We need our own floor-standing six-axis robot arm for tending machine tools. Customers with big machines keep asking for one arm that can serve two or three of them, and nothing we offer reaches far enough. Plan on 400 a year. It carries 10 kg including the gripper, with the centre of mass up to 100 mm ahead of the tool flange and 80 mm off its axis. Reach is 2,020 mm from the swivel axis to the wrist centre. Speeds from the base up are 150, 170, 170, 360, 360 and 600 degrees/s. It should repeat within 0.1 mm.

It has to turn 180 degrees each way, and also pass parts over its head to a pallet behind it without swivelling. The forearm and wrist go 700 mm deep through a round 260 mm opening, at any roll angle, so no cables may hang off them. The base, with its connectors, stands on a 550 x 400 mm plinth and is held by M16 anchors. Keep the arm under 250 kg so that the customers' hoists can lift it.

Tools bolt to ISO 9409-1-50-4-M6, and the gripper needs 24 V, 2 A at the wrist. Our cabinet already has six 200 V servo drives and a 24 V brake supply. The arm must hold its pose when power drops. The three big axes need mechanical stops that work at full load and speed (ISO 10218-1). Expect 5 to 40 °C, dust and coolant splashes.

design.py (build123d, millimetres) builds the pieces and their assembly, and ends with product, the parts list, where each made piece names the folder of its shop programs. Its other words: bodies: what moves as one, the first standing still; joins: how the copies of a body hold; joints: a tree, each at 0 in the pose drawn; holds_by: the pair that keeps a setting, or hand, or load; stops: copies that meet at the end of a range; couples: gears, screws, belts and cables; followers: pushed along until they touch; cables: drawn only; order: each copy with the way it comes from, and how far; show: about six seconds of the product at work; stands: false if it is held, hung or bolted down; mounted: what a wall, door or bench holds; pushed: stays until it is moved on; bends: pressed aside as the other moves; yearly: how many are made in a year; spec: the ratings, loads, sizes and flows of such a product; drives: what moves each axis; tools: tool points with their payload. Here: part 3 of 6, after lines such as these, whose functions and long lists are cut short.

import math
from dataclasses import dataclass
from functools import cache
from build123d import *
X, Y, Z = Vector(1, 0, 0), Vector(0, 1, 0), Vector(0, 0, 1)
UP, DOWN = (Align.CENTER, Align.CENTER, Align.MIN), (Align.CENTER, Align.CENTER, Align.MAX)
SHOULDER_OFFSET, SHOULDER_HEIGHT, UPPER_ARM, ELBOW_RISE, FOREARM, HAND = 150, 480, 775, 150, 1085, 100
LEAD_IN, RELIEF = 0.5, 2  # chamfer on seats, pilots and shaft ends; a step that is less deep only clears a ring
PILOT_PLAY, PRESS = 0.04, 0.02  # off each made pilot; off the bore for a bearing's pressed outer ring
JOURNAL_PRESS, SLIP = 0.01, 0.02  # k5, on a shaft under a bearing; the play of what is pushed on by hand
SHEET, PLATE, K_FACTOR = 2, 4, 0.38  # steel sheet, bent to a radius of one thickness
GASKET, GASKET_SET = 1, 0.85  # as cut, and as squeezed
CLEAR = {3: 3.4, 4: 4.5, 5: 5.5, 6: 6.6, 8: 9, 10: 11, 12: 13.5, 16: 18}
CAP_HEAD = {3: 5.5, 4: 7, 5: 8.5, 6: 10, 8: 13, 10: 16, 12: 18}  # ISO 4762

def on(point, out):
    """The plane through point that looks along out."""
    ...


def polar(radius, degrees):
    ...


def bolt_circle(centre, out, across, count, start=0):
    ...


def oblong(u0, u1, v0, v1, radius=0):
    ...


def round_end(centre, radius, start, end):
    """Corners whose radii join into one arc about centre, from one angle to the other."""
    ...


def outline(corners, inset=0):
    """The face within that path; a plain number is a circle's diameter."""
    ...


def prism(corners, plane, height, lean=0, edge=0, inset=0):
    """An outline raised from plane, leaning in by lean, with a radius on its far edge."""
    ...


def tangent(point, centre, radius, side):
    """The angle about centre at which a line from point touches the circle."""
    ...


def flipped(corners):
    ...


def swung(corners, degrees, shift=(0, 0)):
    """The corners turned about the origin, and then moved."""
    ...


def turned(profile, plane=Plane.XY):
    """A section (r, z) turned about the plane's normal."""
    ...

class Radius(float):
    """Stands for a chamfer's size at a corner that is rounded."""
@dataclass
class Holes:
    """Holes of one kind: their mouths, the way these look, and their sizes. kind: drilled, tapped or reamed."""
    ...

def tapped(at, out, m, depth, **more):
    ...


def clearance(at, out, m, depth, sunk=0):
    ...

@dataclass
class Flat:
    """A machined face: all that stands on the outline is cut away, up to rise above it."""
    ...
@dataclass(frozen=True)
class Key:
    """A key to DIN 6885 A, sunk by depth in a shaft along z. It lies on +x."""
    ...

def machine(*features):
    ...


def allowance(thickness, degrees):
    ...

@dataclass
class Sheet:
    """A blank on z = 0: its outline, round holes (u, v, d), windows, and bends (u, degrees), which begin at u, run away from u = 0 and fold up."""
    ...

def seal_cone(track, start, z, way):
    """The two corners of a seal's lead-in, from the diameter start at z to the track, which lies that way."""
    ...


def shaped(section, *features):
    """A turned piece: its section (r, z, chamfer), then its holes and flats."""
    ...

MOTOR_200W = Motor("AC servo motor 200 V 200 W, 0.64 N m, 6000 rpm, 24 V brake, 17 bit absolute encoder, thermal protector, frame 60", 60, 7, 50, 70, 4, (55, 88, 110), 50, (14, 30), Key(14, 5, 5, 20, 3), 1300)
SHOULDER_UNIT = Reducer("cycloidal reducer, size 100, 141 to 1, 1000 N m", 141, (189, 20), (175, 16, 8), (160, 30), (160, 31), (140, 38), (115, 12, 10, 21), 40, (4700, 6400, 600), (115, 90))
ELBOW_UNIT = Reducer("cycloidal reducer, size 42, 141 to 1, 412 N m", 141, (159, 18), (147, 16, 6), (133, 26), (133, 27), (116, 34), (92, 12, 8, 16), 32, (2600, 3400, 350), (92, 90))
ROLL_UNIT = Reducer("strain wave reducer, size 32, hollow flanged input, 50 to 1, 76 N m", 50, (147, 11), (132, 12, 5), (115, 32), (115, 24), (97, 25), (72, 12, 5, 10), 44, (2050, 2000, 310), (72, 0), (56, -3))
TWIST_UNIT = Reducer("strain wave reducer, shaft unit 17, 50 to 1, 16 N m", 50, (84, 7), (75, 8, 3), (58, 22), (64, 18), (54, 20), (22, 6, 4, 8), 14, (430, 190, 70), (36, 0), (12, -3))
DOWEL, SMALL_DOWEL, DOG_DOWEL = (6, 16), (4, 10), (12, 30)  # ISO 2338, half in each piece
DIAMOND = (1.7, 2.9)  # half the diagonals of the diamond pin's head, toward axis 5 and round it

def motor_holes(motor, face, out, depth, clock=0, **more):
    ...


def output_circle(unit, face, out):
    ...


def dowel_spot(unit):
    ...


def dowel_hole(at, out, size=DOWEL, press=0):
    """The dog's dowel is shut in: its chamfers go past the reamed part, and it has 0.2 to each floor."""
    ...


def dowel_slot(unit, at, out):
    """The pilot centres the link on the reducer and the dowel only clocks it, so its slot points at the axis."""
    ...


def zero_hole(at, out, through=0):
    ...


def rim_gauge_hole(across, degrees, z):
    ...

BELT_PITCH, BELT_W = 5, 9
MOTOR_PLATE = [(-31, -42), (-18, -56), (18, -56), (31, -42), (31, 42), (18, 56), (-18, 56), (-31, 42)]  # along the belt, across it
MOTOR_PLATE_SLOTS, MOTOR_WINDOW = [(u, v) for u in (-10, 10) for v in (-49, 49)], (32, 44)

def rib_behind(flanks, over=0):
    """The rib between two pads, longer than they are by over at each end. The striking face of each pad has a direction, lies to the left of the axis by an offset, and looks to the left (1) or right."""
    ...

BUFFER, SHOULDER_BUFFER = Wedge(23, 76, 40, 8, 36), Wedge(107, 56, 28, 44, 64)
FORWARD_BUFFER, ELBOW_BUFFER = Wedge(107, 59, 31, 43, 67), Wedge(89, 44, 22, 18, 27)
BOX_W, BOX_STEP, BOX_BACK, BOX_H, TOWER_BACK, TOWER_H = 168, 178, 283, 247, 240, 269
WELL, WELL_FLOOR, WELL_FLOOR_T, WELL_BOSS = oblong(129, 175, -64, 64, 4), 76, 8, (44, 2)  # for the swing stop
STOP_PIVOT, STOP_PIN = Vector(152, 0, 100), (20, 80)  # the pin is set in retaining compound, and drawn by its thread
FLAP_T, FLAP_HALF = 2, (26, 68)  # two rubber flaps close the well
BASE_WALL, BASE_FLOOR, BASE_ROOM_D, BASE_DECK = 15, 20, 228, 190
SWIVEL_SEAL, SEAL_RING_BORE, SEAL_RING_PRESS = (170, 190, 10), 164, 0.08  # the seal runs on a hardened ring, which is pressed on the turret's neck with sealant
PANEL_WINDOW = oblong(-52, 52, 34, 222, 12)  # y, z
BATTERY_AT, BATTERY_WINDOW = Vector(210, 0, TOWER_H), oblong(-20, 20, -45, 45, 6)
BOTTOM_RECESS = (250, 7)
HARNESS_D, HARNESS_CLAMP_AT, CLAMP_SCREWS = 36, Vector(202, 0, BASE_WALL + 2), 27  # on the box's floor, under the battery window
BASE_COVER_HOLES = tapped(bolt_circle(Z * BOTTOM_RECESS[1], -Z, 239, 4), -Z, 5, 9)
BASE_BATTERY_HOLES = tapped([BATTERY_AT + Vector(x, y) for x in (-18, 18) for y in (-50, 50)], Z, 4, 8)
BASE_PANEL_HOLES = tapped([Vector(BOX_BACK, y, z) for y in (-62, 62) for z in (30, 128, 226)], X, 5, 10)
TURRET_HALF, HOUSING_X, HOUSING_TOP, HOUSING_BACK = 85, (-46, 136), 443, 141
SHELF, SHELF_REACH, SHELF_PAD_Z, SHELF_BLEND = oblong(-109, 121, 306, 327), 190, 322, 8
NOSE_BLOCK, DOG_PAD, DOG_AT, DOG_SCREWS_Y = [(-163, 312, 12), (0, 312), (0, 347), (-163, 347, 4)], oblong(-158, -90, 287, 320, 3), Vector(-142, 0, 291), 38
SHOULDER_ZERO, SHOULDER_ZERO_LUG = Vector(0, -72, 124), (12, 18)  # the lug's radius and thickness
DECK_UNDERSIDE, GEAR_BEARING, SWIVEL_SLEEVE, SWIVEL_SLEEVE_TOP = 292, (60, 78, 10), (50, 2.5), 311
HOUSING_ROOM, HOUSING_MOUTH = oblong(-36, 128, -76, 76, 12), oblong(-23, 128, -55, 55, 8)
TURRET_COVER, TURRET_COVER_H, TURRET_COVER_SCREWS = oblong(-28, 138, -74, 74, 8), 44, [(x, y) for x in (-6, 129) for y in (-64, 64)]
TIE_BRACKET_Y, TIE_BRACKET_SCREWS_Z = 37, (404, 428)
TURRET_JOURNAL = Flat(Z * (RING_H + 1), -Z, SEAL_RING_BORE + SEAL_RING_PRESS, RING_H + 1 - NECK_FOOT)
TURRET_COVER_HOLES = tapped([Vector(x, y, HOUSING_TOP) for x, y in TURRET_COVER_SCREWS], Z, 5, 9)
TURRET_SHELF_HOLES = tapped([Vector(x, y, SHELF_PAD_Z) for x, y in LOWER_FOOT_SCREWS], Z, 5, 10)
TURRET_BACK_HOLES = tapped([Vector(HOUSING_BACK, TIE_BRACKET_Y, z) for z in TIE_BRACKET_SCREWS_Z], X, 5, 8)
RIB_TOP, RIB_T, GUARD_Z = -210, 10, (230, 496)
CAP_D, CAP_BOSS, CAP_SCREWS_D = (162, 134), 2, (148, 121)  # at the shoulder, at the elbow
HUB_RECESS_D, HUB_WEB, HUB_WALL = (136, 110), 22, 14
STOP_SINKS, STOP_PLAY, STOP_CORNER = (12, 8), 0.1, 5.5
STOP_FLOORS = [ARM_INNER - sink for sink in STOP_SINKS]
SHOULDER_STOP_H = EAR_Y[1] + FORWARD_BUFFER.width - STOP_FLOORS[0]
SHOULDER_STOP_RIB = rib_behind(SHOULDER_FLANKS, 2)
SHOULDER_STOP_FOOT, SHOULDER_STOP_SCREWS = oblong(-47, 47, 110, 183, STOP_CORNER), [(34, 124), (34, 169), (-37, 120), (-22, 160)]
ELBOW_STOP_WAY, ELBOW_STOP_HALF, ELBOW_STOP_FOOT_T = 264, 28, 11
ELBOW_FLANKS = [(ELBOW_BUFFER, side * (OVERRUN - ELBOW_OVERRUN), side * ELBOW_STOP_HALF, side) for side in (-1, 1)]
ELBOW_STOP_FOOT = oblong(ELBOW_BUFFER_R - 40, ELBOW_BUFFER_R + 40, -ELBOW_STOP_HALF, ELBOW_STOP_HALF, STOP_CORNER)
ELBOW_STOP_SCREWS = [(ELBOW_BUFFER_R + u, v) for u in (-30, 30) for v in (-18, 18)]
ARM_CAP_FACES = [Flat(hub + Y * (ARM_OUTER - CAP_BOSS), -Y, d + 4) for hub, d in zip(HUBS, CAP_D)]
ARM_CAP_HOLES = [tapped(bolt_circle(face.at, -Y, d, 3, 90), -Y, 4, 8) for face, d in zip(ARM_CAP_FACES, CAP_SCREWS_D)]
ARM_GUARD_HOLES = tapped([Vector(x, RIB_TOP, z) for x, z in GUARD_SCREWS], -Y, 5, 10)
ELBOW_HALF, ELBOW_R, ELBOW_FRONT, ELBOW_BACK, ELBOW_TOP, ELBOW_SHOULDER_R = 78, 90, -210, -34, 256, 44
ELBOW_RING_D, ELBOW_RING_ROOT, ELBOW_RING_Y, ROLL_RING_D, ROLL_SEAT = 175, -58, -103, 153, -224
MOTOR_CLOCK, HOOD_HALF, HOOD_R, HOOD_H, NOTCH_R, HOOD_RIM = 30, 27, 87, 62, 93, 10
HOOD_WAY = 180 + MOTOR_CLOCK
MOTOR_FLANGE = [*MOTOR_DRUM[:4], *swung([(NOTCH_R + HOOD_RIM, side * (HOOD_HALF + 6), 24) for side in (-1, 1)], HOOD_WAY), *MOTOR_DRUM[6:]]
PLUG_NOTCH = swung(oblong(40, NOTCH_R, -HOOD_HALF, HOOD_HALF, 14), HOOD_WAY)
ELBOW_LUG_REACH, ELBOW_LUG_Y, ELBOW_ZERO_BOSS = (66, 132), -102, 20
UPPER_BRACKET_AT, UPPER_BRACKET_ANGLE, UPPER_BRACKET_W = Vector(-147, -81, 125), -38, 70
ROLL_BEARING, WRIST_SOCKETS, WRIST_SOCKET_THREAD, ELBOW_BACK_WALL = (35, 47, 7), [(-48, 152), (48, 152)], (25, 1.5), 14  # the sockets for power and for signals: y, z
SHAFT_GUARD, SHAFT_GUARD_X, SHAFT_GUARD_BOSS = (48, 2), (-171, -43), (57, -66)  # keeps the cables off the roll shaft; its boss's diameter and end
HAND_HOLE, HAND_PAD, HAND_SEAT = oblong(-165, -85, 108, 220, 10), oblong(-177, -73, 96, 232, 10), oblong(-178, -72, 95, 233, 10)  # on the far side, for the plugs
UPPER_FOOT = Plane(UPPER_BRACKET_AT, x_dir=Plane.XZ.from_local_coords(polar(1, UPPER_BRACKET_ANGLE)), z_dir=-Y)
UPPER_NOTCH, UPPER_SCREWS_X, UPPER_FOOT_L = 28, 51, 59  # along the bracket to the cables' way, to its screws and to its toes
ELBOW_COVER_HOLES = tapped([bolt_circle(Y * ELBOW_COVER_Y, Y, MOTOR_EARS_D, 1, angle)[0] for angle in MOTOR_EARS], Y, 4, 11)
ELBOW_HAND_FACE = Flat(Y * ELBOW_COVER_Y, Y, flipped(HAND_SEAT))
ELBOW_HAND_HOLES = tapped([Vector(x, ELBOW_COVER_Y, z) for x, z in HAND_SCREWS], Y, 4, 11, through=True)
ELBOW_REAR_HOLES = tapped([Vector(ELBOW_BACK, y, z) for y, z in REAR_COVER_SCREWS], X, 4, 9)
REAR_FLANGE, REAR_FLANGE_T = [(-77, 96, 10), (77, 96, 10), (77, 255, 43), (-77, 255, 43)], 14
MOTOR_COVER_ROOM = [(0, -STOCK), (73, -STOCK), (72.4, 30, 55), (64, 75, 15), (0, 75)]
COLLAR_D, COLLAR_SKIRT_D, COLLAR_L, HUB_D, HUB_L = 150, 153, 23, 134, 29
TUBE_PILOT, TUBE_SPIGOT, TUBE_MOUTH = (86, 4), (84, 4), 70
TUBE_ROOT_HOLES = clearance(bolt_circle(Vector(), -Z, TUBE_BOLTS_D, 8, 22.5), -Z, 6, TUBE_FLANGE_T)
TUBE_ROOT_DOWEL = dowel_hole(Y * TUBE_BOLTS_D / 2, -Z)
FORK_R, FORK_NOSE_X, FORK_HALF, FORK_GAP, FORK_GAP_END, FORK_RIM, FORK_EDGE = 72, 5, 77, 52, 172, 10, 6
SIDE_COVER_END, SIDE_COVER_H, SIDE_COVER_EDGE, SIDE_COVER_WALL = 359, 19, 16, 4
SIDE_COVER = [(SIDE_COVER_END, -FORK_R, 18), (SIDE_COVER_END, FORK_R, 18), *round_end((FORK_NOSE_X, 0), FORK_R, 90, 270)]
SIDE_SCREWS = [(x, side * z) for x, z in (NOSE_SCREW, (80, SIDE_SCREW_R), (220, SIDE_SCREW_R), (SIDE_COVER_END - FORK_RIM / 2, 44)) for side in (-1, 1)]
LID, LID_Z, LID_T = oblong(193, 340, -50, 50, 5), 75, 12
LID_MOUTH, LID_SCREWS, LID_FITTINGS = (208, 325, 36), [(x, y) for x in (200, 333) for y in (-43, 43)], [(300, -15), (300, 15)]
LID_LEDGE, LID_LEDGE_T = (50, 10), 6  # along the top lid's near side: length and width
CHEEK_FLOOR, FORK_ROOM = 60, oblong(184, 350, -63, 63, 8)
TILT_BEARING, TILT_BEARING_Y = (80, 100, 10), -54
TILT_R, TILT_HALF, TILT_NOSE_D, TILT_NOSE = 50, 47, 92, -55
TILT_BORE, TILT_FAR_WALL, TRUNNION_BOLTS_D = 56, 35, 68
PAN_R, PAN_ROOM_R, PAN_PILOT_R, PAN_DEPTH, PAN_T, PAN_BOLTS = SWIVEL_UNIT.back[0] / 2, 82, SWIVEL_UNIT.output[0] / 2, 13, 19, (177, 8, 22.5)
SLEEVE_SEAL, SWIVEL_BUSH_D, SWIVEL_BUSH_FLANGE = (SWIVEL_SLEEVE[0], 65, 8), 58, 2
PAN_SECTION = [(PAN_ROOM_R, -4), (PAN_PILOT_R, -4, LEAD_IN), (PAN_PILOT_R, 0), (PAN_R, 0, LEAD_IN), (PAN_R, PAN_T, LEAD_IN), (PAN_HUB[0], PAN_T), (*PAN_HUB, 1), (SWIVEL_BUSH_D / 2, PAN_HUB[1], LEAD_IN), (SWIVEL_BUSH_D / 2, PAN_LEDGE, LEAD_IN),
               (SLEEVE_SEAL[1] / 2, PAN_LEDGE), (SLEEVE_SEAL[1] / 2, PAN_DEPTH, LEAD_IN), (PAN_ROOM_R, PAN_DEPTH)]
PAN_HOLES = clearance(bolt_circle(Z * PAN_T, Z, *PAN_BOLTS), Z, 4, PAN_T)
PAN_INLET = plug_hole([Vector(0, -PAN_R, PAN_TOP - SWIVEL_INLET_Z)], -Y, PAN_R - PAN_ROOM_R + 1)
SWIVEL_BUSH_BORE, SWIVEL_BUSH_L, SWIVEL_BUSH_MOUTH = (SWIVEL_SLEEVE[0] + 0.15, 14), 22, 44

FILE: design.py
SWIVEL_BUSH_SECTION = [(SWIVEL_BUSH_BORE[0] / 2, 0, LEAD_IN), (SLEEVE_SEAL[1] / 2 - 0.2, 0), (SLEEVE_SEAL[1] / 2 - 0.2, SWIVEL_BUSH_FLANGE), (SWIVEL_BUSH_D / 2 + 0.02, SWIVEL_BUSH_FLANGE), (SWIVEL_BUSH_D / 2 + 0.02, SWIVEL_BUSH_L, LEAD_IN),
                       (SWIVEL_BUSH_MOUTH / 2, SWIVEL_BUSH_L, Radius(5.5)), (SWIVEL_BUSH_MOUTH / 2, SWIVEL_BUSH_BORE[1], LEAD_IN), (SWIVEL_BUSH_BORE[0] / 2, SWIVEL_BUSH_BORE[1])]
SWIVEL_SLEEVE_L, SWIVEL_SLEEVE_TIP, SWIVEL_SLEEVE_HARD, ROLL_SLEEVE, ROLL_SLEEVE_L = 228, 46.4, 30, (26, 1), 273  # the swivel's is ground, and hardened that far from its tip, where the seal runs
SWIVEL_SLEEVE_SECTION = [(SWIVEL_SLEEVE[0] / 2 - SWIVEL_SLEEVE[1], 0), *seal_cone(SWIVEL_SLEEVE[0], SWIVEL_SLEEVE_TIP, 0, 1), (SWIVEL_SLEEVE[0] / 2, SWIVEL_SLEEVE_L, LEAD_IN), (SWIVEL_SLEEVE[0] / 2 - SWIVEL_SLEEVE[1], SWIVEL_SLEEVE_L)]
SEAL_RING_L = TURRET_JOURNAL.rise - 0.5
SEAL_RING_SECTION = [(SEAL_RING_BORE / 2, 0), *seal_cone(SWIVEL_SEAL[0], SWIVEL_SEAL[0] - 2.5, 0, 1), (SWIVEL_SEAL[0] / 2, SEAL_RING_L, LEAD_IN), (SEAL_RING_BORE / 2, SEAL_RING_L, LEAD_IN)]
ROLL_SLEEVE_SECTION = [(ROLL_SLEEVE[0] / 2 - ROLL_SLEEVE[1], 0, 0.3), (ROLL_SLEEVE[0] / 2, 0), (ROLL_SLEEVE[0] / 2, ROLL_SLEEVE_L), (ROLL_SLEEVE[0] / 2 - ROLL_SLEEVE[1], ROLL_SLEEVE_L, 0.3)]
ROLL_BUSH_GRIP, ROLL_BUSH_SKIRT, ROLL_BUSH_HEAD, ROLL_BUSH_MOUTH = ROLL_SLEEVE[0] - 0.08, (29, -12), (34, -5, 7), 23  # diameters, and z from the sleeve's end
ROLL_BUSH_SECTION = [(ROLL_BUSH_GRIP / 2, ROLL_BUSH_SKIRT[1], LEAD_IN), (ROLL_BUSH_SKIRT[0] / 2, ROLL_BUSH_SKIRT[1], 0.3), (ROLL_BUSH_SKIRT[0] / 2, ROLL_BUSH_HEAD[1]), (ROLL_BUSH_HEAD[0] / 2, ROLL_BUSH_HEAD[1], LEAD_IN),
                     (ROLL_BUSH_HEAD[0] / 2, ROLL_BUSH_HEAD[2], LEAD_IN), (ROLL_BUSH_MOUTH / 2, ROLL_BUSH_HEAD[2], Radius(4.5)), (ROLL_BUSH_MOUTH / 2, 0, 0.3), (ROLL_BUSH_GRIP / 2, 0)]


def make_grease_pan():
    return shaped(PAN_SECTION, PAN_HOLES, PAN_INLET)


def make_swivel_bush():
    return shaped(SWIVEL_BUSH_SECTION)


def make_roll_bush():
    return shaped(ROLL_BUSH_SECTION)


def make_swivel_sleeve():
    return shaped(SWIVEL_SLEEVE_SECTION)


def make_seal_ring():
    return shaped(SEAL_RING_SECTION)


def make_shaft_guard():
    with BuildPart() as tube:
        with BuildSketch():
            Circle(SHAFT_GUARD[0] / 2)
            Circle(SHAFT_GUARD[0] / 2 - SHAFT_GUARD[1], mode=Mode.SUBTRACT)
        extrude(amount=SHAFT_GUARD_X[1] - SHAFT_GUARD_X[0])
    return tube.part


def make_roll_sleeve():
    return shaped(ROLL_SLEEVE_SECTION)


# The collar's origin is on the reducer's flange, the hub's on its output.
ROLL_SEAL, COLLAR_SKIRT = (100, 120, 8), ROLL_UNIT.flange[1] - 0.5
COLLAR_SECTION = [(ROLL_UNIT.flange[0] / 2 + 0.25, -COLLAR_SKIRT, LEAD_IN), (COLLAR_SKIRT_D / 2, -COLLAR_SKIRT, LEAD_IN), (COLLAR_SKIRT_D / 2, 3, 1), (COLLAR_D / 2, 3), (COLLAR_D / 2, COLLAR_L, 1), (ROLL_SEAL[1] / 2, COLLAR_L, LEAD_IN),
                  (ROLL_SEAL[1] / 2, COLLAR_L - ROLL_SEAL[2]), (55, COLLAR_L - ROLL_SEAL[2]), (55, 13.5), (ROLL_UNIT.front[0] / 2 + 0.02, 13.5), (ROLL_UNIT.front[0] / 2 + 0.02, 0, LEAD_IN), (ROLL_UNIT.flange[0] / 2 + 0.25, 0)]
COLLAR_HOLES = clearance(bolt_circle(Z * COLLAR_L, Z, *ROLL_UNIT.bolts[:2]), Z, 5, COLLAR_L, sunk=9)
HUB_JOURNAL_L, HUB_END, HUB_SLEEVE_SEAT = 10, HUB_L + TUBE_PILOT[1], 22
HUB_SECTION = [(ROLL_SLEEVE[0] / 2 + 0.05, -2.5, LEAD_IN), ((ROLL_UNIT.pilot[0] - PILOT_PLAY) / 2, -2.5, LEAD_IN), ((ROLL_UNIT.pilot[0] - PILOT_PLAY) / 2, 0), (ROLL_SEAL[0] / 2, 0, 1), (ROLL_SEAL[0] / 2, HUB_JOURNAL_L), (HUB_D / 2, HUB_JOURNAL_L, 1),
               (HUB_D / 2, HUB_L, LEAD_IN), ((TUBE_PILOT[0] - PILOT_PLAY) / 2, HUB_L), ((TUBE_PILOT[0] - PILOT_PLAY) / 2, HUB_END, LEAD_IN), (ROLL_SLEEVE[0] / 2 - ROLL_SLEEVE[1], HUB_END, 2), (ROLL_SLEEVE[0] / 2 - ROLL_SLEEVE[1], HUB_SLEEVE_SEAT), (ROLL_SLEEVE[0] / 2 + 0.05, HUB_SLEEVE_SEAT)]
HUB_HOLES = clearance(output_circle(ROLL_UNIT, Z * HUB_END, Z), Z, 5, HUB_END, sunk=16)
HUB_THREADS = tapped([Vector(p.X, p.Y, HUB_L) for p in TUBE_ROOT_HOLES.at], Z, 6, 13)
HUB_DOWELS = [dowel_hole(TUBE_ROOT_DOWEL.at[0] + Z * HUB_L, Z), dowel_slot(ROLL_UNIT, dowel_spot(ROLL_UNIT) - Z * ROLL_UNIT.output[1], -Z)]
ROLL_GAUGE_WAY = 225  # under the far side
COLLAR_GAUGE_HOLE, HUB_GAUGE_HOLE = rim_gauge_hole(COLLAR_D, ROLL_GAUGE_WAY, COLLAR_L - 8), rim_gauge_hole(HUB_D, ROLL_GAUGE_WAY, HUB_L - 10)

# The roll shaft's origin is on the reducer's input, with z to the rear.
ROLL_INPUT_END, ROLL_INPUT_FLANGE, ROLL_INPUT_BORE, ROLL_SHAFT_BOLTS_D = 41.5, 54, 36, 45
ROLL_SHAFT_X = ROLL_SEAT + ROLL_INPUT_END
PULLEY_START, PULLEY_FLANGE, PULLEY_FACE, PULLEY_HUB = 9, 1, BELT_W + 2, 8  # from the motor's flange; then its lengths
PULLEY_L = 2 * PULLEY_FLANGE + PULLEY_FACE + PULLEY_HUB
# Every pulley and mitre gear is keyed, and its set screw bears on the key. The roll shaft's key is shallow
ROLL_KEY, BEND_KEY, CROSS_KEY, PULLEY_KEY_AT = Key(ROLL_BEARING[0], 4, 4, 10, 1.5), Key(14, 5, 5, 10, 3), Key(10, 3, 3, 10, 1.8), 6  # the last from the shaft's end
ROLL_SHAFT_BEARING = ELBOW_BACK - ROLL_BEARING[2] - ROLL_SHAFT_X
ROLL_SHAFT_L = ELBOW_BACK + PULLEY_START + PULLEY_L - ROLL_SHAFT_X
ROLL_JOURNAL_R, ROLL_SEAT_R, ROLL_JOURNAL_END = (ROLL_BEARING[0] + JOURNAL_PRESS) / 2, (ROLL_BEARING[0] - SLIP) / 2, ROLL_SHAFT_BEARING + ROLL_BEARING[2]
ROLL_SHAFT_SECTION = [(15, -3), ((ROLL_INPUT_BORE - PILOT_PLAY) / 2, -3, LEAD_IN), ((ROLL_INPUT_BORE - PILOT_PLAY) / 2, 0), (ROLL_INPUT_FLANGE / 2, 0, LEAD_IN), (ROLL_INPUT_FLANGE / 2, 5, LEAD_IN), (18.5, 5), (18.5, ROLL_SHAFT_BEARING),
                      (ROLL_JOURNAL_R, ROLL_SHAFT_BEARING), (ROLL_JOURNAL_R, ROLL_JOURNAL_END + 3), (ROLL_SEAT_R, ROLL_JOURNAL_END + 5), (ROLL_SEAT_R, ROLL_SHAFT_L, LEAD_IN), (15, ROLL_SHAFT_L)]
ROLL_SHAFT_HOLES = clearance(bolt_circle(Vector(), -Z, ROLL_SHAFT_BOLTS_D, 6), -Z, 4, 5)
ROLL_SHAFT_KEYSEAT = ROLL_KEY.seat(ROLL_SHAFT_L - PULLEY_KEY_AT)
SNAP_GROOVE, SNAP_RING = (33.9, 1.6), (2.3, 1.5)  # SW 35, which holds the bearing's inner ring: the groove's diameter and width; the ring's section


def make_collar():
    return shaped(COLLAR_SECTION, COLLAR_HOLES, COLLAR_GAUGE_HOLE)


def make_roll_hub():
    return shaped(HUB_SECTION, HUB_HOLES, HUB_THREADS, *HUB_DOWELS, HUB_GAUGE_HOLE)


def make_roll_shaft():
    with BuildPart() as shaft:
        add(shaped(ROLL_SHAFT_SECTION, ROLL_SHAFT_HOLES, ROLL_SHAFT_KEYSEAT))
        add(turned(oblong(SNAP_GROOVE[0] / 2, ROLL_BEARING[0], ROLL_JOURNAL_END, ROLL_JOURNAL_END + SNAP_GROOVE[1])), mode=Mode.SUBTRACT)
    return shaft.part


# ---------------------------------------------------------------- pieces of axes 5 and 6

# The trunnion's origin is on the tilt housing's near face; the cross shaft's is the wrist centre
# The shaft steps down from the mitre's bearing to the seal's track and again to the outer bearing, so that no bearing is pressed over the track, which is hardened and ground.
MITRE_BEARING, CROSS_BEARING, CROSS_BEARINGS_AT, MITRE_BACK = (15, 28, 7), (10, 26, 8), (32, 56), 30
CROSS_SEAL, CROSS_CONE_TIP, MITRE_KEY_AT = (12, 22, 7), 10.2, MITRE_BACK - 7  # the seal keeps the gears' grease from the belt
TRUNNION_LIP, TRUNNION_NOSE = -TILT_BEARING_Y - TILT_HALF, CROSS_BEARINGS_AT[0] - TILT_HALF
TRUNNION_L = TRUNNION_LIP + TILT_BEARING[2]
TRUNNION_NOSE_R, TRUNNION_SEAT_R = ((size[1] - PRESS / 2) / 2 for size in (MITRE_BEARING, CROSS_BEARING))  # K7, for the two outer rings
TRUNNION_JOURNAL_R = (TILT_BEARING[0] + PRESS) / 2  # m5, as the aluminium shrinks more in the cold
TRUNNION_SEAL_FLOOR, TRUNNION_BORE_R = TRUNNION_L - CROSS_BEARING[2] - 1 - CROSS_SEAL[2], 9.5
TRUNNION_SECTION = [(TRUNNION_NOSE_R, TRUNNION_NOSE, LEAD_IN), (19, TRUNNION_NOSE, LEAD_IN), (19, -8), ((TILT_BORE - PILOT_PLAY) / 2, -8, LEAD_IN), ((TILT_BORE - PILOT_PLAY) / 2, 0), (42.5, 0, LEAD_IN), (42.5, TRUNNION_LIP), (TRUNNION_JOURNAL_R, TRUNNION_LIP),
                    (TRUNNION_JOURNAL_R, TRUNNION_L, LEAD_IN), (TRUNNION_SEAT_R, TRUNNION_L, LEAD_IN), (TRUNNION_SEAT_R, TRUNNION_L - CROSS_BEARING[2]), (CROSS_SEAL[1] / 2, TRUNNION_L - CROSS_BEARING[2], LEAD_IN),
                    (CROSS_SEAL[1] / 2, TRUNNION_SEAL_FLOOR), (TRUNNION_BORE_R, TRUNNION_SEAL_FLOOR), (TRUNNION_BORE_R, TRUNNION_NOSE + MITRE_BEARING[2], 2.5), (TRUNNION_NOSE_R, TRUNNION_NOSE + MITRE_BEARING[2])]
TRUNNION_HOLES = clearance(bolt_circle(Z * TRUNNION_L, Z, TRUNNION_BOLTS_D, 6, 30), Z, 4, TRUNNION_L, sunk=5)
TRUNNION_RETAINER_HOLES = tapped(bolt_circle(Z * TRUNNION_L, Z, TRUNNION_BOLTS_D, 3), Z, 4, 9)
CROSS_SHAFT_START, CROSS_SHAFT_END, CROSS_CLIP_AT = 14, CHEEK_FLOOR + PULLEY_START + PULLEY_L, CROSS_BEARINGS_AT[1] + CROSS_BEARING[2]
CLIP_GROOVE = (9.6, 1.1)  # DIN 471, 10 x 1
MITRE_JOURNAL_R, CROSS_JOURNAL_R, CROSS_SEAT_R = (MITRE_BEARING[0] + JOURNAL_PRESS) / 2, (CROSS_BEARING[0] + JOURNAL_PRESS) / 2, (CROSS_BEARING[0] - SLIP) / 2
CROSS_COLLAR_R, CROSS_TRACK_START, CROSS_CONE = 8.5, CROSS_BEARINGS_AT[0] + MITRE_BEARING[2], seal_cone(CROSS_SEAL[0], CROSS_CONE_TIP, CROSS_BEARINGS_AT[1] - 0.5, -1)[::-1]
CROSS_SHAFT_SECTION = [(0, CROSS_SHAFT_START), (CROSS_SEAT_R, CROSS_SHAFT_START, LEAD_IN), (CROSS_SEAT_R, MITRE_BACK), (CROSS_COLLAR_R, MITRE_BACK), (CROSS_COLLAR_R, CROSS_BEARINGS_AT[0]), (MITRE_JOURNAL_R, CROSS_BEARINGS_AT[0]),
                       (MITRE_JOURNAL_R, CROSS_TRACK_START, LEAD_IN), (CROSS_SEAL[0] / 2, CROSS_TRACK_START), *CROSS_CONE, (CROSS_JOURNAL_R, CROSS_BEARINGS_AT[1] - 0.2),
                       (CROSS_JOURNAL_R, CROSS_CLIP_AT + 2), (CROSS_SEAT_R, CROSS_CLIP_AT + 4), (CROSS_SEAT_R, CROSS_SHAFT_END, LEAD_IN), (0, CROSS_SHAFT_END)]
CROSS_SHAFT_KEYSEATS = [CROSS_KEY.seat(MITRE_KEY_AT), CROSS_KEY.seat(CROSS_SHAFT_END - PULLEY_KEY_AT)]

# The nose ring's origin is on reducer 6's flange, the tool flange's on its output.
NOSE_RING_D, NOSE_RING_STEP, NOSE_RING_L, NOSE_SEAL = (94, 84), 8, 22, (48, 62, 8)
NOSE_SKIRT = TWIST_UNIT.flange[1] - 0.3
NOSE_SECTION = [(TWIST_UNIT.flange[0] / 2 + 0.25, -NOSE_SKIRT, LEAD_IN), (NOSE_RING_D[0] / 2, -NOSE_SKIRT, LEAD_IN), (NOSE_RING_D[0] / 2, NOSE_RING_STEP, 1), (NOSE_RING_D[1] / 2, NOSE_RING_STEP), (NOSE_RING_D[1] / 2, NOSE_RING_L, LEAD_IN), (NOSE_SEAL[1] / 2, NOSE_RING_L, LEAD_IN),
                (NOSE_SEAL[1] / 2, NOSE_RING_L - NOSE_SEAL[2]), (28.5, NOSE_RING_L - NOSE_SEAL[2]), (28.5, 12), (TWIST_UNIT.front[0] / 2 + 0.02, 12), (TWIST_UNIT.front[0] / 2 + 0.02, 0, LEAD_IN), (TWIST_UNIT.flange[0] / 2 + 0.25, 0)]
NOSE_HOLES = clearance(bolt_circle(Z * NOSE_RING_L, Z, *TWIST_UNIT.bolts[:2]), Z, 3, NOSE_RING_L, sunk=10)
TOOL_D, TOOL_T, TOOL_L = 63, 15, HAND + TILT_NOSE - TWIST_UNIT.output[1]
TOOL_CIRCLE, TOOL_RECESS = 50, (31.5, 6)  # ISO 9409-1-50-4-M6
TOOL_SECTION = [(0, -2.5), ((TWIST_UNIT.pilot[0] - PILOT_PLAY) / 2, -2.5, LEAD_IN), ((TWIST_UNIT.pilot[0] - PILOT_PLAY) / 2, 0), (NOSE_SEAL[0] / 2, 0, 1), (NOSE_SEAL[0] / 2, TOOL_L - TOOL_T), (TOOL_D / 2, TOOL_L - TOOL_T, LEAD_IN), (TOOL_D / 2, TOOL_L, 1),
                (TOOL_RECESS[0] / 2, TOOL_L, LEAD_IN), (TOOL_RECESS[0] / 2, TOOL_L - TOOL_RECESS[1]), (0, TOOL_L - TOOL_RECESS[1])]
TOOL_BOLT_HOLES = clearance(output_circle(TWIST_UNIT, Z * (TOOL_L - TOOL_RECESS[1]), Z), Z, 4, TOOL_L - TOOL_RECESS[1], sunk=5)
TOOL_THREADS = tapped(bolt_circle(Z * TOOL_L, Z, TOOL_CIRCLE, 4, 45), Z, 6, 9)
TOOL_DOWEL = dowel_hole(Vector(0, TOOL_CIRCLE / 2, TOOL_L), Z)
TOOL_BACK_DOWEL = dowel_hole(dowel_spot(TWIST_UNIT) - Z * TWIST_UNIT.output[1], -Z, SMALL_DOWEL)
TWIST_GAUGE_WAY = 247.5  # under the far side
NOSE_GAUGE_HOLE, TOOL_GAUGE_HOLE = rim_gauge_hole(NOSE_RING_D[1], TWIST_GAUGE_WAY, (NOSE_RING_STEP + NOSE_RING_L) / 2), rim_gauge_hole(TOOL_D, TWIST_GAUGE_WAY, TOOL_L - TOOL_T / 2)


def make_trunnion():
    return shaped(TRUNNION_SECTION, TRUNNION_HOLES, TRUNNION_RETAINER_HOLES)


def make_cross_shaft():
    with BuildPart() as shaft:
        add(shaped(CROSS_SHAFT_SECTION, *CROSS_SHAFT_KEYSEATS))
        add(turned(oblong(CLIP_GROOVE[0] / 2, CROSS_BEARING[0], CROSS_CLIP_AT, CROSS_CLIP_AT + CLIP_GROOVE[1])), mode=Mode.SUBTRACT)
    return shaft.part


def make_nose_ring():
    return shaped(NOSE_SECTION, NOSE_HOLES, NOSE_GAUGE_HOLE)


def make_tool_flange():
    return shaped(TOOL_SECTION, TOOL_BOLT_HOLES, TOOL_THREADS, TOOL_DOWEL, TOOL_BACK_DOWEL, TOOL_GAUGE_HOLE)


# ---------------------------------------------------------------- milled pieces

LID_RECESS = Flat(Z * 7, -Z, oblong(*LID_MOUTH[:2], -LID_MOUTH[2], LID_MOUTH[2], 10), 7)
LID_HOLES = clearance([Vector(x, y, LID_T) for x, y in LID_SCREWS], Z, 4, LID_T, sunk=7)
TOOL_SOCKET, TOOL_SOCKET_FLANGE, TOOL_SOCKET_NUT = (10, 1, 8), (14, 3), (13, 3.5)  # its thread and its height over the lid; it comes from inside with its lead
LID_SOCKET_HOLES = Holes([Vector(x, y, LID_T) for x, y in LID_FITTINGS], Z, TOOL_SOCKET[0] + 0.2, LID_T - LID_RECESS.rise, through=True)
LEDGE_END, LEDGE_SIDE = LID[0][0] + LID_LEDGE[0], LID[0][1] - LID_LEDGE[1]
TOP_LID = [(LID[0][0], LEDGE_SIDE, 2), (LEDGE_END, LEDGE_SIDE, 1), (LEDGE_END, LID[0][1], 8.5), *LID[1:]]
TOP_LID_LEDGE = Flat(Z * LID_LEDGE_T, Z, oblong(LID[0][0] - 7, LEDGE_END + 16, LEDGE_SIDE - 2, LID[0][1]), LID_T - LID_LEDGE_T)


def wrist_lid(corners, *features):
    with BuildPart() as lid:
        add(prism(corners, Plane.XY, LID_T))
        machine(LID_RECESS, LID_HOLES, *features)
    return lid.part


def make_top_lid():
    return wrist_lid(TOP_LID, TOP_LID_LEDGE, LID_SOCKET_HOLES)


def make_bottom_lid():
    return wrist_lid(LID)


# The dog strikes the finger of the swing stop. A hardened dowel, shut in between two blind holes, takes its shear.
DOG_T, DOG_STEPS = 28, [(102, 12), (50, 25), (20, 46)]  # width, and depth below the turret
DOG_HOLES = clearance([Vector(0, y, -DOG_STEPS[0][1]) for y in (-DOG_SCREWS_Y, DOG_SCREWS_Y)], -Z, 12, DOG_STEPS[0][1])
DOG_DOWEL_HOLE = dowel_hole(Vector(), Z, DOG_DOWEL)


def make_stop_dog():
    with BuildPart() as dog:
        for width, depth in DOG_STEPS:
            Box(DOG_T, width, depth, align=DOWN)
        machine(DOG_HOLES, DOG_DOWEL_HOLE)
    return dog.part


# Each of the arm's stops has its origin on its axis, level with the floor of its seat, and z out of the arm
SHOULDER_STOP_GRIP = 3.5  # under each screw's head
SHOULDER_STOP_HOLES = [clearance([Vector(x, -z, top) for x, z in spots], Z, 8, top, sunk=top - SHOULDER_STOP_GRIP) for spots, top in ((SHOULDER_STOP_SCREWS[:-1], STOP_SINKS[0]), (SHOULDER_STOP_SCREWS[-1:], SHOULDER_STOP_H))]
SHOULDER_STOP_ZERO = zero_hole(Vector(SHOULDER_ZERO.X, -SHOULDER_ZERO.Z, SHOULDER_STOP_H), Z)
ELBOW_STOP_H = ELBOW_LUG_Y + ELBOW_BUFFER.width - STOP_FLOORS[1]
ELBOW_STOP_RIB = rib_behind(ELBOW_FLANKS)
ELBOW_STOP_HOLES = clearance([Vector(u, v, ELBOW_STOP_FOOT_T) for u, v in ELBOW_STOP_SCREWS], Z, 8, ELBOW_STOP_FOOT_T, sunk=8)


def make_shoulder_stop():
    with BuildPart() as stop:
        add(prism(flipped(SHOULDER_STOP_FOOT), Plane.XY, STOP_SINKS[0], inset=STOP_PLAY / 2))
        add(prism(flipped(SHOULDER_STOP_RIB), Plane.XY, SHOULDER_STOP_H))
        machine(*SHOULDER_STOP_HOLES, SHOULDER_STOP_ZERO)
    return stop.part


def make_elbow_stop():
    with BuildPart() as stop:
        add(prism(ELBOW_STOP_FOOT, Plane.XY, ELBOW_STOP_FOOT_T, inset=STOP_PLAY / 2))
        add(prism(ELBOW_STOP_RIB, Plane.XY, ELBOW_STOP_H))
        machine(ELBOW_STOP_HOLES)
    return stop.part


@cache
def make_wedge(pad):
    """A length of bevelled strip. It strikes with z = 0, and its thin end is at x = 0."""
    with BuildPart() as strip:
        with BuildSketch(Plane.XZ):
            add(outline(pad.section))
        extrude(amount=pad.width / 2, both=True)
    return strip.part


def make_buffer():
    return make_wedge(BUFFER)


def make_shoulder_buffer():
    return make_wedge(SHOULDER_BUFFER)


def make_forward_buffer():
    return make_wedge(FORWARD_BUFFER)


def make_elbow_buffer():
    return make_wedge(ELBOW_BUFFER)


# ---------------------------------------------------------------- sheet pieces


def through(holes, plane):
    """Clearance holes in a blank on that plane for the screws in these tapped holes."""
    return [(*tuple(plane.to_local_coords(p))[:2], CLEAR[holes.d]) for p in holes.at]


def beyond_bend(start, thickness, distance):
    """Where a place that far from the outer face lies in the blank, past a square bend that begins at start."""
    return start + math.copysign(allowance(thickness, 90) + distance - 2 * thickness, start)


BOTTOM_COVER_ON = on(Z * BOTTOM_RECESS[1], -Z)
BOTTOM_COVER = Sheet(SHEET, BOTTOM_RECESS[0] - 1, through(BASE_COVER_HOLES, BOTTOM_COVER_ON))


def connector_screws(housing):
    return [(u, v * housing[0] / 2) for u in (-16, 16) for v in (-1, 1)]


# Two upright bulkhead housings, size 16B for power and 10B for signals: the lengths between their screws and of their cut-outs
CONNECTORS, CONNECTORS_Z, CUT_OUT_W = ((103, 86), (83, 65)), (80, 186), 35
PANEL_ON = on(X * (BOX_BACK + GASKET_SET), X)
PANEL = Sheet(PLATE, oblong(-70, 70, 20, 236, 6), through(BASE_PANEL_HOLES, PANEL_ON), [oblong(-CUT_OUT_W / 2, CUT_OUT_W / 2, z - long / 2, z + long / 2, 2) for (_, long), z in zip(CONNECTORS, CONNECTORS_Z)])
PANEL_THREADS = tapped([Vector(u, z + v, PLATE) for housing, z in zip(CONNECTORS, CONNECTORS_Z) for u, v in connector_screws(housing)], Z, 4, PLATE, through=True)
PANEL_EARTH_HOLE = tapped([Vector(38, 110, 0)], -Z, 5, PLATE, through=True)

BOARD, BOARD_T, BOARD_SCREWS, STANDOFF = oblong(-18, 18, -43, 43, 5), 1.6, [(u, v) for u in (-13.5, 13.5) for v in (-38.5, 38.5)], (4.2, 10)
BATTERY_COVER = Sheet(PLATE, oblong(-27, 27, -56, 56, 3), through(BASE_BATTERY_HOLES, on(BATTERY_AT, Z)))
STANDOFF_HOLES = Holes([Vector(u, v, PLATE) for u, v in BOARD_SCREWS], Z, STANDOFF[0], PLATE, through=True)
CELL_PITCH, HOLDER_PEGS = 17.5, [(-6, -23.2), (6, 23.2)]  # two AA holders
BATTERY_BOARD = Sheet(BOARD_T, BOARD, [(u, v, 3.2) for u, v in BOARD_SCREWS] + [(side * CELL_PITCH / 2 + u, v, 2.6) for side in (-1, 1) for u, v in HOLDER_PEGS])

CAPS = [Sheet(SHEET, d, through(holes, on(face.at, -Y))) for d, holes, face in zip(CAP_D, ARM_CAP_HOLES, ARM_CAP_FACES)]
BOLT_RINGS = [Sheet(PLATE, recess - 3, [(0, 0, 2 * unit.output_bolts[0] - recess + 3), *[(p.X, p.Y, CLEAR[unit.output_bolts[2]]) for p in output_circle(unit, Vector(), Z)]])
              for unit, recess in zip((SHOULDER_UNIT, ELBOW_UNIT), HUB_RECESS_D)]  # they spread the output bolts' preload on the aluminium, to under 130 MPa

HAND_COVER_ON = on(ELBOW_HAND_FACE.at, Y)
HAND_COVER = Sheet(SHEET, flipped(HAND_PAD), through(ELBOW_HAND_HOLES, HAND_COVER_ON))
RETAINER = Sheet(SHEET, TILT_BEARING[0] + 5, [*through(TRUNNION_RETAINER_HOLES, Plane.XY), (0, 0, TRUNNION_BOLTS_D - 16)])  # shuts the tilt bearing's inner ring in against the trunnion's shoulder

# Axis 1 turns a full circle, so its stop swings. The block behind the drum is the head of a lever, with u across and v up from its pivot. The dog pushes it over, and at 181 degrees either way a buffer meets the end of the well.
# The pad stops the arm with the lever leaning 20.5 degrees, 3 short of the well's rim. The dog then still bears on 16 x 11 of the finger, with 40 kN
SWING, SWING_T, SWING_BOSS_R = 8, BUFFER.width, 22
SWING_HEAD, SWING_FINGER, SWING_HEAD_T, SWING_INSIDE_R = (16, 120, 137), (8, 164), 32, 5.5  # half widths and heights
SWING_FLANK = swung([(WELL[2][1] - BUFFER.at(v), v, radius) for v, radius in ((BUFFER.start - 5, 3), (BUFFER.start + BUFFER.length + 3, SWING_INSIDE_R))], SWING)
SWING_SIDE = [*SWING_FLANK, (*SWING_HEAD[:2], 4), (SWING_HEAD[0], SWING_HEAD[2], 2), (SWING_FINGER[0], SWING_HEAD[2], SWING_INSIDE_R), (*SWING_FINGER, 2)]
SWING_HEEL = tangent(SWING_FLANK[0][:2], (0, 0), SWING_BOSS_R, -1)
SWING_STOP = Sheet(SWING_T, [*SWING_SIDE, *[(-u, v, r) for u, v, r in SWING_SIDE[::-1]], *round_end((0, 0), SWING_BOSS_R, 180 - SWING_HEEL, 360 + SWING_HEEL)])
SWING_HOLE = Holes([Z * SWING_T], Z, STOP_PIN[0] + 0.5, SWING_T, through=True)
SWING_STEP = Flat(Z * SWING_HEAD_T, Z, oblong(-SWING_HEAD[0] - 8, SWING_HEAD[0] + 8, SWING_HEAD[1] - 2, SWING_FINGER[1] + 6), SWING_T - SWING_HEAD_T)
FLAP_SIDE = [(FLAP_HALF[0] - 0.2, FLAP_HALF[1] - 0.2, 5), (0.2, FLAP_HALF[1] - 0.2), (0.2, SWING_HEAD[0] + 0.3), (SWING_T / 2 - 0.2, SWING_HEAD[0] + 0.3)]  # each flap's edge presses on the lever
FLAP = Sheet(FLAP_T, FLAP_SIDE + flipped(FLAP_SIDE)[::-1])

GUARD_W, GUARD_FLARE, GUARD_FLARE_ANGLE, GUARD_HALF = 184, 30, 45, (GUARD_Z[1] - GUARD_Z[0]) / 2
GUARD_ON = Plane(Vector(0, RIB_TOP, sum(GUARD_Z) / 2), x_dir=Z, z_dir=-Y)
GUARD = Sheet(SHEET, oblong(-GUARD_HALF - GUARD_FLARE, GUARD_HALF + GUARD_FLARE, -GUARD_W / 2, GUARD_W / 2, 12), through(ARM_GUARD_HOLES, GUARD_ON), bends=[(u, GUARD_FLARE_ANGLE) for u in (-GUARD_HALF, GUARD_HALF)])

# The upper bracket is a channel: its web stands on the elbow housing, and the boot passes through a slot in the web and the foot. The foot's two toes hold the cable bush in its seat.
CONDUIT_D, UPPER_BRACKET_H, UPPER_FLANGE_L, UPPER_CLAMP_X = 32, 90, 30, 17  # the flange passes over the arm while a stop's pad gives
UPPER_BRACKET_ON = Plane(UPPER_FOOT.from_local_coords(Z * UPPER_BRACKET_H / 2), x_dir=-Y, z_dir=UPPER_FOOT.x_dir)
UPPER_BEND, CLINCH = UPPER_BRACKET_H / 2 - 2 * PLATE, (6.4, 8.7)  # an M5 clinch nut's shank and body
UPPER_SLOT = (18.5, 18)  # half its width, and where it ends in the web
UPPER_TOE = beyond_bend(-UPPER_BEND, PLATE, UPPER_FOOT_L)
UPPER_SIDE = [(UPPER_SLOT[1], UPPER_SLOT[0], 15), (UPPER_TOE, UPPER_SLOT[0], 2), (UPPER_TOE, UPPER_BRACKET_W / 2, 2), (beyond_bend(UPPER_BEND, PLATE, UPPER_FLANGE_L), UPPER_BRACKET_W / 2, 2)]
UPPER_BRACKET = Sheet(PLATE, UPPER_SIDE + flipped(UPPER_SIDE)[::-1], [(beyond_bend(-UPPER_BEND, PLATE, UPPER_SCREWS_X), v, CLEAR[5]) for v in (-CLAMP_SCREWS, CLAMP_SCREWS)], bends=[(-UPPER_BEND, 90), (UPPER_BEND, 90)])
UPPER_CLAMP_HOLES = Holes([Vector(UPPER_BRACKET_H / 2, v, UPPER_CLAMP_X) for v in (-CLAMP_SCREWS, CLAMP_SCREWS)], X, CLINCH[0], PLATE, through=True)

# The lower bracket stands on the turret's shelf: u is up, v forward.
LOWER_T, LOWER_BRACKET_Y, LOWER_BEND, LOWER_CLAMP, LOWER_CLAMP_ANGLE = 3, -170, -2, (-68, 373), 113
LOWER_BRACKET_ON = Plane(Vector(0, LOWER_BRACKET_Y, SHELF_PAD_Z + 2 * LOWER_T - LOWER_BEND), x_dir=Z, z_dir=-Y)
LOWER_CLAMP_ON = Plane(Vector(LOWER_CLAMP[0], LOWER_BRACKET_Y - LOWER_T, LOWER_CLAMP[1]), x_dir=Plane.XZ.from_local_coords(polar(1, LOWER_CLAMP_ANGLE)), z_dir=-Y)
LOWER_TOE, LOWER_HEEL = (beyond_bend(LOWER_BEND, LOWER_T, distance) for distance in (SHELF_REACH + LOWER_BRACKET_Y, 8))
LOWER_BRACKET = Sheet(LOWER_T, [(20, 111, 3), (41, 103, 3), (66, 44, 3), (67, -12, 3), (34, -6, 2), (28, -28, 3), (13, -20), (LOWER_TOE, -20, 2), (LOWER_TOE, 98, 2), (LOWER_HEEL, 98, 2), (LOWER_HEEL, 80, 1), (8, 80, 2)],
                      windows=[[(LOWER_HEEL - 3, 2, 4), (32, 2, 12), (32, 62, 12), (LOWER_HEEL - 3, 62, 4)]], bends=[(LOWER_BEND, 90)])
LOWER_FOOT_HOLES = clearance([LOWER_BRACKET_ON.to_local_coords(p) for p in TURRET_SHELF_HOLES.at], -X, 5, LOWER_T)
LOWER_CLAMP_HOLES = Holes([LOWER_BRACKET_ON.to_local_coords(LOWER_CLAMP_ON.from_local_coords((0, v))) for v in (-CLAMP_SCREWS, CLAMP_SCREWS)], Z, CLINCH[0], LOWER_T, through=True)

# The tie bracket reaches over the turret's cover, for the user's hoses.
TIE_T, TIE_W, TIE_TOP, TIE_FOOT, TIE_REACH, TIE_EYE = 5, 38, 515, 394, 61, (39, 11)
TIE_ON = Plane(Vector(HOUSING_BACK + TIE_T, TIE_BRACKET_Y, HOUSING_TOP), x_dir=Z, z_dir=-X)
TIE_BEND = TIE_TOP - HOUSING_TOP - 2 * TIE_T
TIE_BRACKET = Sheet(TIE_T, oblong(TIE_FOOT - HOUSING_TOP, beyond_bend(TIE_BEND, TIE_T, TIE_REACH), -TIE_W / 2, TIE_W / 2, 4), [*through(TURRET_BACK_HOLES, TIE_ON), (beyond_bend(TIE_BEND, TIE_T, TIE_EYE[0]), 0, TIE_EYE[1])], bends=[(TIE_BEND, 90)])

BELT_TAKE_UP, PULL_HOLES = 2.5, [(-22, v, 5) for v in (-38, 38)]  # each way; a spring balance hooks in the holes and sets the belt's tension while the screws are tightened
MOTOR_PLATE_BLANK = Sheet(PLATE, [(*corner, 3) for corner in MOTOR_PLATE], [(0, 0, MOTOR_200W.pilot + 0.3), *PULL_HOLES], [oblong(u - BELT_TAKE_UP - CLEAR[4] / 2, u + BELT_TAKE_UP + CLEAR[4] / 2, v - CLEAR[4] / 2, v + CLEAR[4] / 2, CLEAR[4] / 2) for u, v in MOTOR_PLATE_SLOTS])
MOTOR_PLATE_THREADS = motor_holes(MOTOR_200W, Vector(), -Z, PLATE, through=True)

# Each cover that is opened for service has a gasket
SIDE_GASKET = Sheet(GASKET, SIDE_COVER, [(x, y, CLEAR[4]) for x, y in SIDE_SCREWS], [[(SIDE_COVER_END - FORK_RIM, side * (FORK_R - FORK_RIM), 8) for side in (-1, 1)] + round_end((FORK_NOSE_X, 0), FORK_R - FORK_RIM, 90, 270)])
LID_GASKET = Sheet(GASKET, LID, [(x, y, CLEAR[4]) for x, y in LID_SCREWS], [LID_RECESS.corners])
PANEL_GASKET = Sheet(GASKET, PANEL.corners, PANEL.holes, [PANEL_WINDOW])
BATTERY_GASKET = Sheet(GASKET, BATTERY_COVER.corners, BATTERY_COVER.holes, [BATTERY_WINDOW])
TURRET_GASKET = Sheet(GASKET, TURRET_COVER, through(TURRET_COVER_HOLES, Plane.XY), [HOUSING_MOUTH])
NOTCH_ROOT = math.degrees(math.asin(HOOD_HALF / MOTOR_COVER_ROOM[1][0]))
MOTOR_WAY = [polar(MOTOR_COVER_ROOM[1][0], NOTCH_ROOT), *round_end((0, 0), MOTOR_COVER_ROOM[1][0], NOTCH_ROOT, 360 - NOTCH_ROOT), polar(MOTOR_COVER_ROOM[1][0], -NOTCH_ROOT)]
MOTOR_GASKET = Sheet(GASKET, MOTOR_FLANGE, through(ELBOW_COVER_HOLES, on(Vector(), Y)), [PLUG_NOTCH[1:3] + swung(MOTOR_WAY, HOOD_WAY)])
HAND_GASKET = Sheet(GASKET, HAND_COVER.corners, HAND_COVER.holes, [flipped(HAND_HOLE)])
BOTTOM_GASKET = Sheet(GASKET, BOTTOM_COVER.corners, [*BOTTOM_COVER.holes, (0, 0, BASE_ROOM_D + 1)])
CAP_GASKETS = [Sheet(GASKET, cap.corners, [*cap.holes, (0, 0, recess + 2)]) for cap, recess in zip(CAPS, HUB_RECESS_D)]
PAN_GASKET = Sheet(GASKET, 2 * PAN_R, [*[(p.X, p.Y, PAN_HOLES.d) for p in PAN_HOLES.at], (0, 0, 2 * PAN_PILOT_R + 0.4)])
REAR_WINDOW = [(30, 116, 10), (66, 134, 10), (66, 222, 10), (44, 245, 3)]  # one half
REAR_GASKET = Sheet(GASKET, REAR_FLANGE, through(ELBOW_REAR_HOLES, on(Vector(), X)), [REAR_WINDOW + [(-u, v, r) for u, v, r in REAR_WINDOW[::-1]]])


def make_bottom_cover():
    return BOTTOM_COVER.form()


def make_connector_panel():
    return PANEL.form(PANEL_THREADS, PANEL_EARTH_HOLE)


def make_battery_cover():
    return BATTERY_COVER.form(STANDOFF_HOLES)


def make_battery_board():
    return BATTERY_BOARD.form()


def make_shoulder_cap():
    return CAPS[0].form()


def make_elbow_cap():
    return CAPS[1].form()


def make_shoulder_bolt_ring():
    return BOLT_RINGS[0].form()


def make_elbow_bolt_ring():
    return BOLT_RINGS[1].form()


def make_hand_cover():
    return HAND_COVER.form()


def make_bearing_retainer():
    return RETAINER.form()


def make_swing_stop():
    return SWING_STOP.form(SWING_HOLE, SWING_STEP)


@cache
def make_well_flap():
    return FLAP.form()


def make_guard():
    return GUARD.form()


def make_upper_bracket():
    return UPPER_BRACKET.form(UPPER_CLAMP_HOLES)


def make_lower_bracket():
    return LOWER_BRACKET.form(LOWER_FOOT_HOLES, LOWER_CLAMP_HOLES)


def make_tie_bracket():
    return TIE_BRACKET.form()


@cache
def make_motor_plate():
    return MOTOR_PLATE_BLANK.form(MOTOR_PLATE_THREADS)


@cache
def make_side_gasket():
    return SIDE_GASKET.form()


@cache
def make_lid_gasket():
    return LID_GASKET.form()


def make_panel_gasket():
    return PANEL_GASKET.form()


def make_battery_gasket():
    return BATTERY_GASKET.form()


def make_turret_gasket():
    return TURRET_GASKET.form()


def make_motor_gasket():
    return MOTOR_GASKET.form()


def make_hand_gasket():
    return HAND_GASKET.form()


def make_bottom_gasket():
    return BOTTOM_GASKET.form()


def make_shoulder_cap_gasket():
    return CAP_GASKETS[0].form()


def make_elbow_cap_gasket():
    return CAP_GASKETS[1].form()


def make_pan_gasket():
    return PAN_GASKET.form()


def make_rear_gasket():
    return REAR_GASKET.form()


# ---------------------------------------------------------------- standard parts

HEX_KEY = {"ISO4762": {3: 2.5, 4: 3, 5: 4, 6: 5, 8: 6, 10: 8, 12: 10}, "ISO7380": {3: 2, 4: 2.5, 5: 3}, "ISO4026": {4: 2}, "DIN906": {10: 5, 16: 8}}
PLATE_SCREW, CAPTIVE_WASHER = (4, 12), (9, 0.8)  # ISO 10644
O_RING, O_RING_GROOVE = 1.5, (2.1, 1.15)  # cord; width and depth of its groove


def hexagon(across_flats, z, height, mode=Mode.ADD):
    with BuildSketch(Plane.XY.offset(z)) as section:
        RegularPolygon(across_flats / 2, 6, major_radius=False)
    extrude(section.sketch, height, dir=Z, mode=mode)


@cache
def make_screw(standard, m, length):
    r, tip = m / 2, 0.12 * m
    head = {"ISO4762": lambda: [(r, 0), (CAP_HEAD[m] / 2, 0), (CAP_HEAD[m] / 2, m, 0.08 * m), (0, m)],
            "ISO7380": lambda: [(r, 0), (0.95 * m, 0), (0.95 * m, 0.08 * m), (0.75 * m, 0.35 * m), (0.4 * m, 0.55 * m), (0, 0.55 * m)]}.get(standard, lambda: [(r, 0), (0, 0)])()
    with BuildPart() as screw:
        add(shaped([(0, -length), (r, -length, tip), *head]))
        hexagon(HEX_KEY[standard][m], head[-1][1] - 0.4 * m, 0.4 * m, Mode.SUBTRACT)
    return screw.part


@cache
def make_plate_screw():
    """It bears with the washer under its head."""
    with BuildPart() as screw:
        with Locations(Z * CAPTIVE_WASHER[1]):
            add(make_screw("ISO4762", *PLATE_SCREW))
        Cylinder(CAPTIVE_WASHER[0] / 2, CAPTIVE_WASHER[1], align=UP)
    return screw.part


@cache
def make_dowel(size):
    d, length = size
    return shaped([(0, 0), (d / 2, 0, d / 10), (d / 2, length, d / 10), (0, length)], *[tapped([Z * length], Z, 10, 16)] * (size is STOP_PIN))


def make_diamond_pin():
    """Its head, below the shank, bears on two lands that look along y."""
    (d, length), (narrow, wide) = SMALL_DOWEL, DIAMOND
    radius, head = (d - PILOT_PLAY) / 2, length / 2 + LEAD_IN
    with BuildPart() as pin:
        add(shaped([(0, 0), (radius, 0, d / 10), (radius, head), (0, head)]))
        add(prism([(narrow, 0), (0, wide), (-narrow, 0), (0, -wide)], Plane.XY, head), mode=Mode.INTERSECT)
        add(shaped([(0, head), (d / 2, head), (d / 2, length, d / 10), (0, length)]))
    return pin.part


@cache
def make_ring(bore, outside, height):
    """A washer, spacer or bush."""
    return turned(oblong(bore / 2, outside / 2, 0, height))


@cache
def make_o_ring(bore):
    with BuildPart() as ring:
        Torus((bore + O_RING) / 2, O_RING / 2)
    return ring.part


@cache
def make_key(key):
    with BuildPart() as bar:
        with BuildSketch():
            SlotOverall(key.length, key.width)
        extrude(amount=key.height)
    return bar.part
